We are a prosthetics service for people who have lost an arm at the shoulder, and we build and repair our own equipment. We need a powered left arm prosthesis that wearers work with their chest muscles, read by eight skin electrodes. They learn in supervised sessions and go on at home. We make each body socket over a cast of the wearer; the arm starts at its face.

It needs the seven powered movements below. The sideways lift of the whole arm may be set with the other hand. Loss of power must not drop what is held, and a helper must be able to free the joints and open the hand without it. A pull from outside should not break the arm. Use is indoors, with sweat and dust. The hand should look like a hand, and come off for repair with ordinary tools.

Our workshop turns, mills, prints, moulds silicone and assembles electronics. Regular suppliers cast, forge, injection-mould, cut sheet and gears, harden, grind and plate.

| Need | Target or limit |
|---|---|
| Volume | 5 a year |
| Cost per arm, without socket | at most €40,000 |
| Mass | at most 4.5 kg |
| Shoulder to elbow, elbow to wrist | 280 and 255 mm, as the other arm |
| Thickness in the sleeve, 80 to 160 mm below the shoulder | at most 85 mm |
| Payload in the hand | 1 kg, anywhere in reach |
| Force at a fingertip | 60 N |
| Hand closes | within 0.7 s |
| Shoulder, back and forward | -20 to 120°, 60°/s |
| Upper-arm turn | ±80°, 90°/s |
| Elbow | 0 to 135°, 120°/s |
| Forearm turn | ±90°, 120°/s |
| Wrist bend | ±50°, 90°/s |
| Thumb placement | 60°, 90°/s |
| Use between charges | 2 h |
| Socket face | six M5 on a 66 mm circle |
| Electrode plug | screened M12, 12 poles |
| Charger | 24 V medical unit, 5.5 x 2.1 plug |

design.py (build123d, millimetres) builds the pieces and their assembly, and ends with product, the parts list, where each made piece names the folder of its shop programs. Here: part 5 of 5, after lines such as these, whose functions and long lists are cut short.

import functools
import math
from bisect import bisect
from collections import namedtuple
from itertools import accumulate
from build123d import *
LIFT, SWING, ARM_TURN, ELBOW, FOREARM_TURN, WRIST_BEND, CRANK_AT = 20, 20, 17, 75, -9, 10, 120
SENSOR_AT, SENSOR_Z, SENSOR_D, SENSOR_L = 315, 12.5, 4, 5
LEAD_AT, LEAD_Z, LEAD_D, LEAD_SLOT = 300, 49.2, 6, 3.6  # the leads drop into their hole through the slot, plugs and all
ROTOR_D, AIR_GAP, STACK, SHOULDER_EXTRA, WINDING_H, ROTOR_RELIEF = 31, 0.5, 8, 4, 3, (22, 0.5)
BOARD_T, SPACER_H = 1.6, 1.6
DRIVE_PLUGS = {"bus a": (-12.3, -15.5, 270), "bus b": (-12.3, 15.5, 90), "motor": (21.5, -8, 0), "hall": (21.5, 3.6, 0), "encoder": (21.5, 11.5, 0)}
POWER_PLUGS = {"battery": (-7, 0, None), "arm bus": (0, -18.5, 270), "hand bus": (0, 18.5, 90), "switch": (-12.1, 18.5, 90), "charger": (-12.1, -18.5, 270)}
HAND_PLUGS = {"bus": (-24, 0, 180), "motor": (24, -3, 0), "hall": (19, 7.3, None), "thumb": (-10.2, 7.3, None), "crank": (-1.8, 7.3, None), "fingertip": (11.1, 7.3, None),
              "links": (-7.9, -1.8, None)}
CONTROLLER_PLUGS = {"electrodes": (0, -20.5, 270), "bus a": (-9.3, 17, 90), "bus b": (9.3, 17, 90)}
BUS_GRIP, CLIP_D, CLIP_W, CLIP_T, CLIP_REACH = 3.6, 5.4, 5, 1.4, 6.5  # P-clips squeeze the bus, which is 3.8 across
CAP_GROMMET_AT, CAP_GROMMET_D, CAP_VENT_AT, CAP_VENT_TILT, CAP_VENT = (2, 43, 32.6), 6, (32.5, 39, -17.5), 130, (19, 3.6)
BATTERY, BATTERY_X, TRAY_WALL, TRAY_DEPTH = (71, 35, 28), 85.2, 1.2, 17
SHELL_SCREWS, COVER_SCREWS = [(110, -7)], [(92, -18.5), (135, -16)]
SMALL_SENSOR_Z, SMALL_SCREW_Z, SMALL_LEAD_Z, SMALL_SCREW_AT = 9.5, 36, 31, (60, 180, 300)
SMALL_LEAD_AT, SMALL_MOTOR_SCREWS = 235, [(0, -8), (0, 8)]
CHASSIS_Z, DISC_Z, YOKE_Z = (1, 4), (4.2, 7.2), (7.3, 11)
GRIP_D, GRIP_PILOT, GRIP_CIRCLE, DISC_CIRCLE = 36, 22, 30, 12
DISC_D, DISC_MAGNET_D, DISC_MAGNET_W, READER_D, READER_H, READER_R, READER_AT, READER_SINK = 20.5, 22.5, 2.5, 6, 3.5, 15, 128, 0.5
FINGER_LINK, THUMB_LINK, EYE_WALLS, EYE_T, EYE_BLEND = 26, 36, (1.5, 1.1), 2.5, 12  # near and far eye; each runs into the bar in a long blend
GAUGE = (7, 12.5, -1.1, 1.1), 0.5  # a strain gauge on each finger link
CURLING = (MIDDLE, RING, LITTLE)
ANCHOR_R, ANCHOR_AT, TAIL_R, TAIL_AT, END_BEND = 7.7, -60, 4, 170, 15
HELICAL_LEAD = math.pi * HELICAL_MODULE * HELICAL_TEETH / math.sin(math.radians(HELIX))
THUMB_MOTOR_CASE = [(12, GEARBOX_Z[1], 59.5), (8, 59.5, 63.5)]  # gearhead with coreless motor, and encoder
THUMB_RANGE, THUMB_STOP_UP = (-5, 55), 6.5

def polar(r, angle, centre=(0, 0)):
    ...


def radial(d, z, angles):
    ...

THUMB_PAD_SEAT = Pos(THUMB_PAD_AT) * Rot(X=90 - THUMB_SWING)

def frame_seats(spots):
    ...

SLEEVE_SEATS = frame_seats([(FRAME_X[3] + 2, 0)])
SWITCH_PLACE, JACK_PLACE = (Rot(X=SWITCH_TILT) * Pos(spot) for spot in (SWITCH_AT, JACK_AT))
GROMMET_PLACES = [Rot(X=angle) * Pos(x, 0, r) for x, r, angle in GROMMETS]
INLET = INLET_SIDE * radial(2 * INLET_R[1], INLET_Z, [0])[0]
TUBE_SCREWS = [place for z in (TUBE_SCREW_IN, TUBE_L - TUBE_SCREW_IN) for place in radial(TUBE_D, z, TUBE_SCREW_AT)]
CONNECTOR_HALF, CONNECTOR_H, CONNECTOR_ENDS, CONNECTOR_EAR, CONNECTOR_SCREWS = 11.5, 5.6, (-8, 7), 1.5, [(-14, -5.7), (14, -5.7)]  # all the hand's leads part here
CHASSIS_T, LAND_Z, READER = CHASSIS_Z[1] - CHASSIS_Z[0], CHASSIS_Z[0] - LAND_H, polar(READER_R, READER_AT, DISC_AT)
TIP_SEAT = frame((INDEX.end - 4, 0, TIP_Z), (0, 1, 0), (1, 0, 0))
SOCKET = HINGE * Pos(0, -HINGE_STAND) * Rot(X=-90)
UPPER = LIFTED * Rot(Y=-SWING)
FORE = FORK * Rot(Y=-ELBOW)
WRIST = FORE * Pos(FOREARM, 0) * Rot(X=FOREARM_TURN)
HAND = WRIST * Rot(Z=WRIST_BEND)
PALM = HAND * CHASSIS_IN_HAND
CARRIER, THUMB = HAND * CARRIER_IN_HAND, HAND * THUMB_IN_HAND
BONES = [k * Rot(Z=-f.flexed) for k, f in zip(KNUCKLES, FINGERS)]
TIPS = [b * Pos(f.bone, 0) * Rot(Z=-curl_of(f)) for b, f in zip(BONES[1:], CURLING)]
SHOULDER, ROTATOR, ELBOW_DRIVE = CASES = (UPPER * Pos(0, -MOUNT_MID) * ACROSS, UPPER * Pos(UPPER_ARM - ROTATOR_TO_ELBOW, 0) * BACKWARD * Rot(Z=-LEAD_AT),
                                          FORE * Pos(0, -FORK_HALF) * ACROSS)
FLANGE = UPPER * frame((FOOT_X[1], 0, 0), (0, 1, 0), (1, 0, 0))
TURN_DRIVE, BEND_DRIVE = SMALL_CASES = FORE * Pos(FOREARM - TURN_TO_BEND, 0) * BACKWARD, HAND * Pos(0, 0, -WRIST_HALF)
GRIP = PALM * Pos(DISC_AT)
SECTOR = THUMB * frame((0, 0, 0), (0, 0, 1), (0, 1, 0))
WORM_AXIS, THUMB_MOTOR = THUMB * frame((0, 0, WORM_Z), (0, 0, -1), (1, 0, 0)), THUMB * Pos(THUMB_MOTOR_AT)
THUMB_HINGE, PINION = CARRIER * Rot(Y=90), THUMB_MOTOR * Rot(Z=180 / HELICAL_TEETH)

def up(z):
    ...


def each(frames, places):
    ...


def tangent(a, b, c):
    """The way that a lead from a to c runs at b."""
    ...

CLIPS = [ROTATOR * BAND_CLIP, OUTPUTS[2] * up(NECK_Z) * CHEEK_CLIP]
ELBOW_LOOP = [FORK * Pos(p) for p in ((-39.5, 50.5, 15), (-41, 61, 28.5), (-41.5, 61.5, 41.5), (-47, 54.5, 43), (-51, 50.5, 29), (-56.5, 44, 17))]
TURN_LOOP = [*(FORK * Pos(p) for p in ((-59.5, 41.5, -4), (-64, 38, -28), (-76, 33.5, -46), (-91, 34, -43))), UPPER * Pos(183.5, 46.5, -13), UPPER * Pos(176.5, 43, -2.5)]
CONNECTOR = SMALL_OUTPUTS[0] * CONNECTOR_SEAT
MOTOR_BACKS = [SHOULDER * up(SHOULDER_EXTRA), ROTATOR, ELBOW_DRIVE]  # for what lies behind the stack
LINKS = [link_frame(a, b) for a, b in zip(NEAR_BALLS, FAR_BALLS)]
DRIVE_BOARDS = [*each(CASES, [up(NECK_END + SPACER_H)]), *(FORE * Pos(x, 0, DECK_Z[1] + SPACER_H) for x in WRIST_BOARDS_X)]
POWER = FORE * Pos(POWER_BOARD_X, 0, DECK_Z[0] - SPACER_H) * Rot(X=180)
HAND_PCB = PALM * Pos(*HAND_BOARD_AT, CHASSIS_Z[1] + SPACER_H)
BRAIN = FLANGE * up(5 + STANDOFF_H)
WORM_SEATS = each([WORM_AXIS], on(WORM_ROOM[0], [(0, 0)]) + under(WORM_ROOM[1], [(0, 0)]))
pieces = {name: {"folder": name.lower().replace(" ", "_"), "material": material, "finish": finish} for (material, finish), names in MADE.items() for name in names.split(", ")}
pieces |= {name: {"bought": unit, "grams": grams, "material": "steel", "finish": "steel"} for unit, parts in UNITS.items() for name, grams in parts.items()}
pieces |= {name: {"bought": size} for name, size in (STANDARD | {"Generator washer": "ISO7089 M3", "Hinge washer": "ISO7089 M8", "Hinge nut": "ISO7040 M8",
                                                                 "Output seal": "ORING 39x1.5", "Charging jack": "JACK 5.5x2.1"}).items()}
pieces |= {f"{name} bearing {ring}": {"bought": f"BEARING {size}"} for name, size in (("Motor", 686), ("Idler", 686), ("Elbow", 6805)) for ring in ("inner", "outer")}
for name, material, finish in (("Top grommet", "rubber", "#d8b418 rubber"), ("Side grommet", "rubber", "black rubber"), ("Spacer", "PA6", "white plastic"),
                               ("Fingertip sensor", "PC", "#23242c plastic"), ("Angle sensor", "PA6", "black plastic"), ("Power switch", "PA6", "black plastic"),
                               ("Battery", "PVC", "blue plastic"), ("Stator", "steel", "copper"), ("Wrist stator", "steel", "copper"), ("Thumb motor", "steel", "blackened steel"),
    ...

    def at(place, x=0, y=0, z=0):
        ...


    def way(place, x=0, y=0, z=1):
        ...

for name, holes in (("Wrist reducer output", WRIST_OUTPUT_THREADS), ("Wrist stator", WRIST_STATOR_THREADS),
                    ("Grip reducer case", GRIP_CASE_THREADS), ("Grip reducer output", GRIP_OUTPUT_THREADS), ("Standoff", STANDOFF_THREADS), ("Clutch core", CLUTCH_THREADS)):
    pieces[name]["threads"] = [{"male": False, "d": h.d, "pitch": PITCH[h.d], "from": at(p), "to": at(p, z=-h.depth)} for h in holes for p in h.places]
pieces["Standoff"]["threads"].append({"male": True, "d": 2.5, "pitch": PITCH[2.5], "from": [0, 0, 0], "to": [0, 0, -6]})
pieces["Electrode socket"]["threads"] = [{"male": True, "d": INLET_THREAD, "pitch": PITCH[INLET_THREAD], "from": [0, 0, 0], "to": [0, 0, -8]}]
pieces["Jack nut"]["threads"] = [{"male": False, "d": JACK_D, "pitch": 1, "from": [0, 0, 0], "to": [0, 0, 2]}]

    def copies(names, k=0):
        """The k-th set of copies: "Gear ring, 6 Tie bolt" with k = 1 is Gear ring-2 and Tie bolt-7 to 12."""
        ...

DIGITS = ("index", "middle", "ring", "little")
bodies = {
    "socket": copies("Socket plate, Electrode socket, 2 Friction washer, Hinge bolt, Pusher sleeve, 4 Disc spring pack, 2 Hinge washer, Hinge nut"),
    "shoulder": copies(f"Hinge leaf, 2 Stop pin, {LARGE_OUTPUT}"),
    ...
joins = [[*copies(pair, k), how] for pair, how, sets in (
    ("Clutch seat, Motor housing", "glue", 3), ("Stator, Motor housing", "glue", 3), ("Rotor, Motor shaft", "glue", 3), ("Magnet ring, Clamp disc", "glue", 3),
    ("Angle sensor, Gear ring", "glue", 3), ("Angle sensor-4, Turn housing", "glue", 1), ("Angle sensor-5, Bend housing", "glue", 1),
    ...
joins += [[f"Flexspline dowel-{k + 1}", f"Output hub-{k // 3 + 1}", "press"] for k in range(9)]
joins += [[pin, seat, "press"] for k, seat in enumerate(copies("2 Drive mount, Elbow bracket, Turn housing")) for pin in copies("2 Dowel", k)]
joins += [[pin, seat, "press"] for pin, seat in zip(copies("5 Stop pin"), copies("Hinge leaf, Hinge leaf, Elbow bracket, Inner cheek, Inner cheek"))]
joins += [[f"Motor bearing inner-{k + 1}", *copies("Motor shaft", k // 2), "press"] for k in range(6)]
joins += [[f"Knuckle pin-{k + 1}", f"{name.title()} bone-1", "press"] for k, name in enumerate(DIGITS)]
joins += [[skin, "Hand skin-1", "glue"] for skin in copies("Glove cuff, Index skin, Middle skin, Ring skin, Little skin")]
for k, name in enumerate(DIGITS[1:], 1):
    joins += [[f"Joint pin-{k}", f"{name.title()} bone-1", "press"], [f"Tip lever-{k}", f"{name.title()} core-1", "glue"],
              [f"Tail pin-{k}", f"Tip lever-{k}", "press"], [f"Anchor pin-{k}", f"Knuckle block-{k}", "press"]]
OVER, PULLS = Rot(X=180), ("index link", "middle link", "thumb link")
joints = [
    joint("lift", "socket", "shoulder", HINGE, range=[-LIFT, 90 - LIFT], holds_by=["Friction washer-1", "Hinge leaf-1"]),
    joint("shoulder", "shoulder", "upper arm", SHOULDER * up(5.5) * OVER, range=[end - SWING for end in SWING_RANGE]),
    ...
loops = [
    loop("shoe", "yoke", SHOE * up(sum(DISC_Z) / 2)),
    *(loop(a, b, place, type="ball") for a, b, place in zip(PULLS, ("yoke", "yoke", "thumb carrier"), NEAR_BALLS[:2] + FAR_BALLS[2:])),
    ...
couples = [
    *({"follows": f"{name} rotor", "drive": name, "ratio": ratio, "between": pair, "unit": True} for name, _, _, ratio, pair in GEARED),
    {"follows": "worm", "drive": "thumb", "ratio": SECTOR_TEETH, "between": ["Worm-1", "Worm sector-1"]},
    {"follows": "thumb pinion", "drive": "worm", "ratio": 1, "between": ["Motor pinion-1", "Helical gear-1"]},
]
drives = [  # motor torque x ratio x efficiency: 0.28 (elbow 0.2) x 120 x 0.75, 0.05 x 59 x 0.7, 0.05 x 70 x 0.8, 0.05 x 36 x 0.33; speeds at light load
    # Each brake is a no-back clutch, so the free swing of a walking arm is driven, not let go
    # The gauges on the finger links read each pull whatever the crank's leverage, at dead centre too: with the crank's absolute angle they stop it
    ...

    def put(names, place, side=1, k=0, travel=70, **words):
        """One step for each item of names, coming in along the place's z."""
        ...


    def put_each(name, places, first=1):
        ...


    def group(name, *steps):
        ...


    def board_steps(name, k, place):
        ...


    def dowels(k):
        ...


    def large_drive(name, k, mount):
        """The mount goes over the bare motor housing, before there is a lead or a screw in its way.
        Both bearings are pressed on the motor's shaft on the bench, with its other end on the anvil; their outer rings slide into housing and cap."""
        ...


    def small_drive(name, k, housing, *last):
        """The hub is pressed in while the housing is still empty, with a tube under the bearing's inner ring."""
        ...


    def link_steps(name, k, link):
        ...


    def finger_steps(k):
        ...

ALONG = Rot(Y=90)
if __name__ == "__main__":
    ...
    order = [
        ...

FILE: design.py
        *group("rotator", large_drive("rotator drive", 1, "Crown-1"), group("lined band", put("Band, Edge liner", ROTATOR, -1)),
               put("@rotator drive, @lined band, 6 Band screw", ROTATOR), board_steps("Drive board", 1, ROTATOR), put("Cable clip-1, Clip screw-1", CLIPS[0]),
               group("bracket", put("Elbow bracket, Stop pin-3", ROTATOR)), put("@bracket, 6 Output screw", ROTATOR, -1, 1), dowels(2)),
        *put("@rotator", ROTATOR, -1), *put_each("Tube screw", each([FLANGE], TUBE_SCREWS)),
        *put("Front shoulder cover, Shell screw-1 + Shell screw-7", UPPER), *put("Rear shoulder cover, Shell screw-2 + Shell screw-8", UPPER, -1),

        # The receptacle's leads are plugged into Drive board-4 and laid round the turn housing; the sleeve slides over them, receptacle and all.
        # They drop into the collar's open slots, and only then get their liners.
        *group("forearm unit",
               large_drive("elbow drive", 2, "Drive mount-2"), group("inner cheek", put("Inner cheek, Stop pin-4 + Stop pin-5", ELBOW_DRIVE)),
               put("@elbow drive, @inner cheek, 6 Output screw", ELBOW_DRIVE, -1, 2), dowels(1),
               put("Forearm frame", FORE * ALONG), [{"put": copies("2 Foot screw", k), "path": [[25 * v for v in way(FORE * ALONG)], [40 * v for v in way(FORE, z=side)]]} for k, side in ((2, 1), (3, -1))],
               small_drive("turn drive", 0, "Turn housing-1", dowels(3)), put("@turn drive, 4 Turn housing screw", TURN_DRIVE, -1), put("Battery tray", FORE, -1),
               board_steps("Drive board", 3, FORE), board_steps("Drive board", 4, FORE), board_steps("Power board-1", 5, POWER),
               put("Wrist sleeve", TURN_DRIVE, -1), put_each("Shell screw", each([FORE], SLEEVE_SEATS), 5),
               put("Wrist collar, 4 Wrist output screw, Wrist receptacle, 2 Connector screw, 2 Cable liner", TURN_DRIVE, -1),
               put("Upper elbow shell, Shell screw-3", FORE), put("Lower elbow shell, Shell screw-4", FORE, -1)),
        *put("@forearm unit, 3 Cheek screw", ELBOW_DRIVE, -1, travel=120),
        *group("outer cheek", put("Outer cheek, Elbow bearing outer + Elbow bearing inner", ELBOW_DRIVE, -1), put("Cable clip-2, Clip screw-2", CLIPS[1])),
        *put("@outer cheek, 3 Cheek screw", ELBOW_DRIVE, k=1), *board_steps("Drive board", 2, ELBOW_DRIVE),

        # The hand is wired on the bench, to its plug, before its covers go on.
        *group("hand",
               put("Hand chassis, Grip reducer case + Grip reducer output + Grip reducer input, Grip stator + Grip rotor, 2 Grip motor screw", PALM, -1),
               put("4 Grip reducer screw, Crank disc, 3 Disc screw, Crank magnet ring, Crank sensor", PALM),
               small_drive("bend drive", 1, "Bend housing-1"), put("@bend drive", PALM, -1), put("3 Chassis screw", PALM), put("Drive cheek-1, 4 Wrist output screw", BEND_DRIVE, -1, 1),
               group("index finger", put("Index block, Index bone, Index core, Fingertip sensor", BONES[0] * ALONG), put("Knuckle pin-1", HAND)),
               *(finger_steps(k) for k in (1, 2, 3)),
               put("@index finger, @middle finger, @ring finger, @little finger", HAND * ALONG),
               group("pinned yoke", put("Yoke, Guide pin", PALM)), put("8 Block screw, Guide shoe, @pinned yoke, Crank cap", PALM, travel=25),
               link_steps("index pull", 0, "Finger link, Link gauge"), link_steps("middle pull", 1, "Finger link, Link gauge"), put("@index pull, @middle pull, 2 Yoke screw", PALM, travel=15),
               put("Lever pin", HAND), put("Follower rod", HAND, -1),
               group("thumb unit",
                     put("Thumb gear housing", THUMB),
                     [{"put": copies("Worm bush", k), "path": [[4 * v for v in way(seat)], [20 * v for v in way(THUMB)]]} for k, seat in enumerate(WORM_SEATS)],
                     put("Worm, Helical gear-1", THUMB), put("Worm shaft", WORM_AXIS),
                     group("thumb drive", put("Thumb motor + Thumb motor shaft, Motor pinion", THUMB, -1)),
                     put("@thumb drive", THUMB, travel=20, lead=HELICAL_LEAD, at=at(THUMB_MOTOR)), put("Thumb core", THUMB),
                     put("2 Thumb screw, Worm sector", THUMB, -1), put("Thumb pin, Thumb stop pin", SECTOR),
                     group("carrier", link_steps("thumb pull", 2, "Thumb link-1"), put("Thumb carrier, @thumb pull", SECTOR, -1), put("Carrier lever pin", THUMB_HINGE, -1)),
                     put("@carrier", THUMB, -1)),
               put("@thumb unit, Crank screw", PALM), put("Carrier pin", THUMB_HINGE, -1), board_steps("Hand board-1", 6, PALM),
               put("Back cover, 2 Hand cover screw", PALM, -1), put("Palm cover-1, 2 Hand cover screw", PALM, k=1)),
        *put("@hand, 2 Wrist cheek screw", HAND, -1, travel=160), *put("Wrist plug", HAND, travel=30),
        *group("idler", put("Idler cheek, Idler bearing outer + Idler bearing inner", HAND, -1)), *put("@idler, 2 Wrist cheek screw", HAND, k=1),

        # The hand bus goes out and in through the shell's bare holes and is plugged in, with switch and jack, before the shell is lowered; its split grommets follow.
        *group("shell", put("Forearm shell, Power switch, Charging jack", FORE * SWITCH_PLACE), put("Jack nut", FORE * JACK_PLACE, -1, travel=25)),
        *put("@shell", FORE), *put("Top grommet", FORE * GROMMET_PLACES[0]), *put("Side grommet", FORE * GROMMET_PLACES[1]),
        *group("padded cover", put("Battery cover, Battery pad", FORE)), *put("Battery, @padded cover", FORE, -1),
        *put_each("Cover screw", each([FORE], frame_seats(SHELL_SCREWS) + frame_seats(COVER_SCREWS))),
        *put("Elbow cap, Elbow cap screw", ELBOW_DRIVE), *put("Cap grommet", FORE, travel=10),
        *put("Glove cuff, Hand skin", HAND * ALONG, travel=280), *(step for name, bone in zip(DIGITS, BONES) for step in put(f"{name.title()} skin", bone * ALONG, travel=100)),
        *put("Thumb pad", THUMB * THUMB_PAD_SEAT), {"put": copies("Lead sleeve"), "in_place": "threaded"}, {"put": copies("3 Cable tie"), "in_place": "tied"},
    ]

    # ======== Cables


    def via(body, place, *points):
        return [(body, place * Pos(p)) for p in points]


    def round_turn(*stops):
        """(x, radius, angle) of a loop that rolls round the turn housing as the forearm turns."""
        return via("forearm", FORE, *((x, *polar(r, angle)) for x, r, angle in stops))


    def plug(body, board, socket, height=5):
        """The end of a lead at its socket, with z along the lead."""
        x, y, faces = socket
        return [(body, board * Pos(x, y, BOARD_T) * (up(height) if faces is None else up(1) * Rot(Z=faces + 90) * Rot(X=90)))]


    def lead(wires, *parts):
        """Wires (d, colour) along one way; several are twisted together, and lie side by side at the ends."""
        stops = [stop for part in parts for stop in part]
        points, first, last = [place.position for _, place in stops], Plane(stops[0][1]), Plane(stops[-1][1])
        ways = [first.z_dir, *map(tangent, points, points[1:], points[2:]), -last.z_dir]
        sides = [first.x_dir]
        for a, b, ahead in zip(points, points[1:], ways[1:]):
            sides.append((sides[-1] - ahead * sides[-1].dot(ahead)).normalized().rotate(Axis((0, 0, 0), ahead), min(LAY * (b - a).length, 70)))
        out = []
        for k, (d, colour) in enumerate(wires):
            flat, reach = 2 * k + 1 - len(wires), 0.56 * wires[0][0] / math.sin(math.pi / len(wires)) if wires[1:] else 0
            shifts = [first.x_dir * flat, *(s.rotate(Axis((0, 0, 0), w), 360 * k / len(wires)) * reach for s, w in zip(sides[1:-1], ways[1:])), last.x_dir * flat]
            out.append({"d": d, "finish": f"{colour} rubber", "through": [[body, at(Pos(p + s)), at(Pos(w))] for (body, _), p, s, w in zip(stops, points, shifts, ways)]})
        return out


    def drive_leads(motor_way, sensor_way, end):
        """Phases, Hall sensors and angle sensor of a drive; end(name) is the last of each way."""
        return [cable for name, wires, start in (("motor", PHASES, motor_way), ("hall", SIGNALS, motor_way), ("encoder", SIGNALS, sensor_way)) for cable in lead(wires, start, end(name))]


    def to_board(k, body, last_bend):
        """last_bend(y) leads into the socket at y of the k-th drive board."""
        return lambda name: via(body, DRIVE_BOARDS[k], *last_bend(DRIVE_PLUGS[name][1])) + plug(body, DRIVE_BOARDS[k], DRIVE_PLUGS[name])


    def large_leads(k, body, motor_way, sensor_way, last_bend):
        motor, sensor = [(body, MOTOR_BACKS[k] * radial(42, LEAD_Z, [LEAD_AT])[0])], [(body, CASES[k] * radial(43 + 2 * SENSOR_L, SENSOR_Z, [SENSOR_AT])[0])]
        return drive_leads(motor + via(body, CASES[k], *motor_way), sensor + via(body, CASES[k], *sensor_way), to_board(k, body, last_bend))


    def hinged_leads(k, body, extra=0):
        """At shoulder and elbow the leads pass the mount's foot."""
        past_foot = [(25.5, -14, 50 + extra), (29, -3, 51.5 + extra), (29, 3.5, 58 + extra / 2)]
        return large_leads(k, body, [(14.2, -23.2, LEAD_Z + extra), (19.5, -22.5, LEAD_Z + extra), *past_foot],
                           [(21.8, -21.8, 13.3), (23, -23, 18), (22.8, -22.8, 36), (23.5, -20, 46 + extra), *past_foot],
                           lambda y: [(29, 0.3 * y + 2, -3.5), (26.5, 0.85 * y + 0.5, 1.5)])


    def small_leads(k, body, motor_way, sensor_way, end):
        motor, sensor = ([(body, SMALL_CASES[k] * radial(d, z, [SMALL_LEAD_AT])[0])] for d, z in ((23, SMALL_LEAD_Z), (27.6 + 2 * SENSOR_L, SMALL_SENSOR_Z)))
        return drive_leads(motor + motor_way, sensor + sensor_way, end)


    def bus_end(k, side):
        return plug("upper arm" if k < 2 else "forearm", DRIVE_BOARDS[k], DRIVE_PLUGS[f"bus {side}"])


    def wrist_end(half, y):
        """At the back of the wrist's receptacle (0) or plug (1)."""
        return [("wrist", CONNECTOR * Pos(y, CONNECTOR_ENDS[half], CONNECTOR_H / 2) * Rot(X=90 - 180 * half))]


    def clipped(body, clip, side):
        return via(body, clip, *((CLIP_REACH, side * end * CLIP_W / 2, CLIP_D / 2) for end in (-1, 1)))


    def from_gauge(k, *points):
        return lead(SIGNALS, [(PULLS[k], LINKS[k] * Pos(GAUGE[0][0] + 1, GAUGE[0][2], (EYE_T + GAUGE[1]) / 2) * Rot(X=80))], via("palm", PALM, *points), plug("palm", HAND_PCB, HAND_PLUGS["links"]))


    LAY = 5  # degrees of twist a millimetre
    PACK_LEADS = [(1.7, "#b3262b"), (1.7, "black")]  # 0.75 mm2, PTFE
    SUPPLY = 2 * [(1.3, "#b3262b")] + 2 * [(1.3, "black")]  # AWG 20, one wire for each 5.5 A contact of the Pico-Lock plug
    BUS, PHASES, SIGNALS = [*SUPPLY, (1.2, "black")], [(1.2, "blue")], [(0.8, "grey")]
    OVER_TURN = (wrist_end(0, -5) + via("wrist", WRIST, (-29, -9, -13), (-27.5, -17, -7), (-33, -19.2, -1), (-45, -19.8, 0))
                 + round_turn((203, 20.5, 175), (197, 21.5, 210), (188, 23, 240), (180, 24, 212), (176, 24.5, 170), (173, 24.5, 125))
                 + via("forearm", FORE, (164, -3, 22), (140, 0, 16)))
    TO_LINKS = (64, -9, 16), (55, -20, 16), (44, -22, 17)
    FROM_GRIP = [("palm", GRIP * radial(GRIP_D, -13, [-50])[0])] + via("palm", PALM, (66, -18.5, -11), (75, -19.5, -5), (77.5, -19.5, 2.5))
    # Rail 14.8 V: Battery (20 A) > XT30 > Power board (10 A fuse; Power switch is the stop button, and cuts the rail by a MOSFET) > two buses, 11 A at each plug.
    # Charging, 24 V 0.6 A from a medical mains unit: Charging jack > Power board (1 A fuse, LT3652HV charger) > Battery. The charger precharges, gives 0.67 A up to
    # 16.56 V (4.14 a cell, 4.19 at worst) from any supply up to 30 V, and ends after 3 hours or outside 0 to 40 C. While it is plugged in, the rail is held off.
    # The Controller board measures the rail, and its buzzer warns while there is charge left to let go and lower the arm.
    # Rail 3.3 V, 0.15 A: a 0.5 A step-down module on each Drive board, the Hand board and the Controller board, for processor and sensors.
    # Arm bus: Power board > Drive board-3 (elbow) > Drive board-2 (arm turn) > Controller board > Drive board-1 (shoulder), whose second socket stays free.
    # Hand bus: Power board > Drive board-5 (forearm turn) > Drive board-4 (wrist bend) > Wrist receptacle and plug > Hand board. The controller keeps the sum of all drives under 10 A.
    # Shoulder stator (3.7 A peak), Stator-1, 2 (5.5 A) and Wrist stator-1, 2 (5 A): the 8 A bridge of their Drive board, by a phase lead; Hall lead and Angle sensor lead to its two inputs.
    # Grip stator (2.2 A) with its Hall lead, Thumb motor (0.9 A) with its encoder, Crank sensor, both Link gauges and Fingertip sensor: Hand board.
    # Wrist plug, 20 poles: the bus (6), and the wrist bend's phases (two contacts each), Hall lead (5) and Angle sensor (3). With the cuff rolled back the hand comes off by it and four screws.
    # Electrode socket: Controller board, by a screened lead: 3.3 V, ground, and the signals of eight electrodes that are amplified and AC-coupled at the skin.
    # Slack: the arm bus is held by the Cap grommet and two Cable clips, and slides nowhere. Between them hang a loop of 92 mm for the elbow, which asks 74,
    # and one of 112 mm for the arm turn, which asks 95. Loops in the wrist sleeve and ahead of the collar feed the wrist, and the electrode lead hangs in a bight.
    cables = [
        *(cable for wire, side in zip(PACK_LEADS, (-1, 1)) for cable in lead(
            [wire], [("forearm", FORE * Pos(BATTERY_X + BATTERY[0] / 2, 10 * side, -12) * ALONG)],
            via("forearm", FORE, (137, 11 * side, -11), (146.5, 7 * side, -19), (141.5, 3.5 * side, -26)), plug("forearm", POWER * Pos(0, -2.5 * side), POWER_PLUGS["battery"], 17))),
        *lead(2 * SIGNALS, [("forearm", FORE * SWITCH_PLACE * up(-10) * OVER)], via("forearm", FORE, (114, -11, 13.5), (124, -18, 14.5), (129.5, -25, 9), (129, -27, 1), (128.9, -23.5, -2.2)),
              plug("forearm", POWER, POWER_PLUGS["switch"])),
        *lead(2 * SIGNALS, [("forearm", FORE * JACK_PLACE * up(-13) * OVER)], via("forearm", FORE, (130, -4, 13.2), (130, 16, 14), (129.5, 24, 10), (129, 25.3, 2), (128.9, 22.5, -2.2)),
              plug("forearm", POWER, POWER_PLUGS["charger"])),
        *lead(BUS, plug("forearm", POWER, POWER_PLUGS["arm bus"]),
              via("forearm", FORE, (140.3, 24, -2.2), (133, 28.8, -1.3), (110, 27, 3.5), (62, 27, 1), (42, 24.4, -3), (33.5, 28.5, -3.5), (32.5, 37, -4), (26, 43.5, -12), (14, 44, -23),
                  (-2, 43, -26), (-10.5, 42, -22.5)), bus_end(2, "b")),
        *lead(BUS, bus_end(2, "a"), via("forearm", FORE, (-11, 42, 22.5), (-5, 42.5, 24.5), (1, 43, 26)), via("forearm", FORE * Pos(CAP_GROMMET_AT), (0, 0, -3.6), (0, 0, 1.8)),
              [("elbow fork", stop) for stop in ELBOW_LOOP], clipped("elbow fork", CLIPS[1], 1), zip(4 * ["elbow fork"] + 2 * ["upper arm"], TURN_LOOP), clipped("upper arm", CLIPS[0], 1),
              via("upper arm", ROTATOR, (13.4, -24.3, 53.5), (11.5, -22.5, 61), (9, -22.5, 69), (5, -24, 80), (-4, -26, 84), (-9, -22.5, 78), (-11.3, -20, 72.5)), bus_end(1, "a")),
        *lead(BUS, bus_end(1, "b"), via("upper arm", ROTATOR, (-11, 21.5, 75), (-12, 20, 92), (-20, -4, 108), (2, -20, 116), (20, 2, 124)), via("upper arm", BRAIN, (6, 22, 30), (6.5, 24.5, 12), (8, 22.5, 5)),
              plug("upper arm", BRAIN, CONTROLLER_PLUGS["bus b"])),
        *lead(BUS, plug("upper arm", BRAIN, CONTROLLER_PLUGS["bus a"]), via("upper arm", FLANGE, (-7.5, 23.8, 13.6), (-6.3, 24.5, 6), (-6.3, 24.3, 0)),
              via("upper arm", SHOULDER, (29, -27, 30), (21, -29, 46), (10, -28, 60), (-1, -26, 67), (-9.5, -22.5, 71)), bus_end(0, "a")),
        *lead([(2.4, "grey")], [("socket", SOCKET * INLET * up(-8) * OVER)], via("socket", SOCKET, (25.5, -7, 6), (26, 3, 9), (34, 7, 15), (39, -2, 21)),
              via("upper arm", UPPER, (14, -49, 9), (30, -48, 16), (44, -48, 4), (42, -47, -13), (31, -42, -19.5), (27, -33.5, -20), (28, -20, -23), (32, -11.5, -25.5)),
              via("upper arm", FLANGE, (-6.8, -24.8, 0.5), (-5.5, -26.3, 6.5), (-3, -26.5, 13)), plug("upper arm", BRAIN, CONTROLLER_PLUGS["electrodes"])),
        *lead(BUS, plug("forearm", POWER, POWER_PLUGS["hand bus"]), via("forearm", FORE, (140.5, -24, -2), (135, -28.5, 2), (123, -26, 8)), bus_end(4, "a")),
        *lead(BUS, bus_end(4, "b"), via("forearm", FORE, (114, 24, 10), (94, 26, 10), (73, 24, 10)), bus_end(3, "b")),
        *lead(BUS, bus_end(3, "a"), via("forearm", FORE, (72, -23, 10.5), (81, -23, 15), (87, -10, 17), (93, 2, 19), (96, 6, 28), (96, 7.6, 34.5), (97.5, 13.5, 37.6), (103, 25.5, 32),
                                      (113, 35, 22), (128, 40, 10.8), (143, 40.3, 3.1), (149.8, 34, 1.2), (150.1, 29.2, 1.2), (155.6, 24.7, 5), (168, 25, 7)),
              round_turn((175, 24.5, -15), (178, 24, -52), (186, 23, -76), (194, 22, -55), (197, 21.5, -30), (203, 20.3, -11)),
              via("wrist", WRIST, (-45, 19.8, 0), (-33, 19.2, 0), (-27, 17, -7), (-28, 11, -14.5), (-30, 6, -13)), wrist_end(0, 5)),
        *lead(BUS, wrist_end(1, 5), via("wrist", WRIST, (-29, 7.5, 13), (-22, 15, 14), (-12, 19, 9)),
              via("palm", HAND, (0, 19.6, 0), (10, 17, -11), (17, 8, -22), (17.5, -2, -25), (20.5, -7.5, -22.7)), plug("palm", HAND_PCB, HAND_PLUGS["bus"])),
        *hinged_leads(0, "upper arm", SHOULDER_EXTRA),
        *large_leads(1, "upper arm", [(13, -22, LEAD_Z), (16.5, -22, 52.5), (17.5, -20.5, 58)], [(21.8, -21.8, 13.3), (23, -23, 18), (21.8, -23.5, 36), (18, -23.5, 48), (17.8, -21.5, 58)],
                     lambda y: [(23.5, 0.4 * y - 11, -5), (25, y - 2, 0.8)]),
        *hinged_leads(2, "forearm"),
        *small_leads(0, "forearm", via("forearm", TURN_DRIVE, (-10, -14.5, 31.3), (-10, -19, 36), (-6, -20, 44)),
                     via("forearm", TURN_DRIVE, (-12.3, -17.8, 13), (-7, -19.5, 26), (-2, -20, 44)), to_board(4, "forearm", lambda y: [(29.5, 0.75 * y - 1, 7.5)])),
        *small_leads(1, "palm", via("palm", HAND, (-10.5, -15, 10.6), (-14, -16, 4)) + via("wrist", WRIST, (-19, -15, -7), (-24, -14, -3)),
                     via("palm", HAND, (-14, -17.5, -8)) + via("wrist", WRIST, (-17, -17, 5)), lambda name: via("wrist", WRIST, (-25, -12, 11), (-29, -7, 13)) + wrist_end(1, -5)),
        *drive_leads(OVER_TURN, OVER_TURN, to_board(3, "forearm", lambda y: [(36, 0.8 * y + 1, 6)])),
        *from_gauge(0, (78, 16, 16.8), (71, 2, 17.2), *TO_LINKS), *from_gauge(1, (71, 2, 16.5), *TO_LINKS),
        *lead(PHASES, FROM_GRIP, via("palm", PALM, (77, -22.5, 7)), plug("palm", HAND_PCB, HAND_PLUGS["motor"])),
        *lead(SIGNALS, FROM_GRIP, via("palm", PALM, (77, -17.5, 11), (72, -15.2, 16)), plug("palm", HAND_PCB, HAND_PLUGS["hall"])),

        *lead(SIGNALS, [("thumb", THUMB_MOTOR * radial(THUMB_MOTOR_CASE[1][0], 62, [90])[0])],
              via("thumb", THUMB, (-9.5, 0.2, 58), (-9.5, 2.2, 44), (-9.5, 4.5, 31), (-9.5, 9.7, 22.8), (-9, 13, 12), (-15, 13, 4), (-23, 5, 5), (-24, -5, 3)),
              via("palm", PALM, (28, 27, 12), (24, 14, 11), (22.8, -4, 13), (27, -13, 16), (35, -14.5, 17.2)), plug("palm", HAND_PCB, HAND_PLUGS["thumb"])),
        *lead(SIGNALS, [("palm", PALM * Pos(READER) * radial(READER_D, sum(DISC_Z) / 2, [180])[0])],
              via("palm", PALM, (27, 12.5, 7), (22.5, 4, 9.5), (22.8, -6, 12), (28, -12, 17), (42, -13, 18.3)), plug("palm", HAND_PCB, HAND_PLUGS["crank"])),
        *lead(SIGNALS, [("index", BONES[0] * TIP_SEAT * up(-5) * OVER)], via("index", BONES[0], (52, 0, -0.2), (31, 0, 0), (12, 3, 0), (1, 5.8, 0)),
              via("palm", HAND, (82, 6.5, 31), (71, 6, 28), (69, 6, 18), (69, 6, -8), (73, 5, -16), (78.5, -1, -17.3), (78.5, -10, -17.3), (74, -16.3, -16), (63.5, -17, -14.5)),
              plug("palm", HAND_PCB, HAND_PLUGS["fingertip"])),
    ]

    POSES = [  # seconds, shoulder, arm turn, elbow, forearm turn, wrist bend, grip, thumb
        (1.3, 30, -15, -35, 0, 15, -70, 35),  # reach, hand open, thumb placed
        (1.2, 30, -15, -35, 70, 15, -184, 35),  # pick with the fingertips
        (1.5, 5, 25, 40, -40, -35, -184, 35),  # bring it in
        (1.2, 15, 0, -10, 0, 0, -70, 40),  # hand it over
        (0.8, 15, 0, -10, 0, 0, 97, 40),  # side grip
        (0.8, 0, 0, 0, 0, 0, 0, 0),
    ]
    product = {
        "name": "Seven-axis left arm prosthesis", "yearly": 5, "pieces": pieces, "bodies": bodies, "joins": joins,
        "joints": joints, "loops": loops, "couples": couples, "drives": drives, "order": order, "cables": cables,
        "stops": [{"joint": "lift", "at": end, "between": ["Hinge leaf-1", "Socket plate-1"]} for end in (-LIFT, 90 - LIFT)]
                 + [{"joint": "thumb", "at": THUMB_RANGE[0], "between": ["Thumb gear housing-1", "Thumb stop pin-1"]}],
        "slings": [["Glove cuff-1", "wrist", "palm"], ["Hand skin-1", "palm", "thumb"],  # each section of the glove is fast at both ends and folds between them
                   ["Index skin-1", "palm", "index"], *([f"{name.title()} skin-1", "palm", f"{name} tip"] for name in DIGITS[1:])],
        "bends": [["Hand skin-1", "Follower rod-1"]],  # it stretches the webs between the fingers as the hand opens
        "tools": [{"on": "Hand chassis-1", "at": at(HAND, 85, -40, 10), "payload_kg": 1}],
        "show": [{"move": {"lift": 0} | {drive["joint"]: angle for drive, angle in zip(drives, angles)}, "seconds": seconds} for seconds, *angles in POSES],
        "tolerances": {"together": [["Output hub", "Clamp disc"]]},  # screwed together for the reamer, and marked as a pair
        "stands": False, "mounted": ["Socket plate-1"],
        "spec": {"grams": 3740, "volts": 14.8, "mates": [["Socket plate-1", "PCD 66"]],
                 "loads": [{"on": "Index core-1", "newtons": 60, "at": at(BONES[0], 78, -5, -2), "way": way(BONES[0], 0, 1, 0)},
                           {"on": "Thumb core-1", "newtons": 60, "at": at(THUMB, 4, -6, 82), "way": way(THUMB, -1, 0, 0)},
                           *({"on": f"{name.title()} core-1", "newtons": 60, "at": at(end, y=-5), "way": way(end, 0, 1, 0)} for name, f, tip in zip(DIGITS[1:], CURLING, TIPS)
                             for end in [tip * Pos(f.middle, 0) * Rot(Z=-END_BEND) * Pos(f.end - 7, 0)])]},
    }
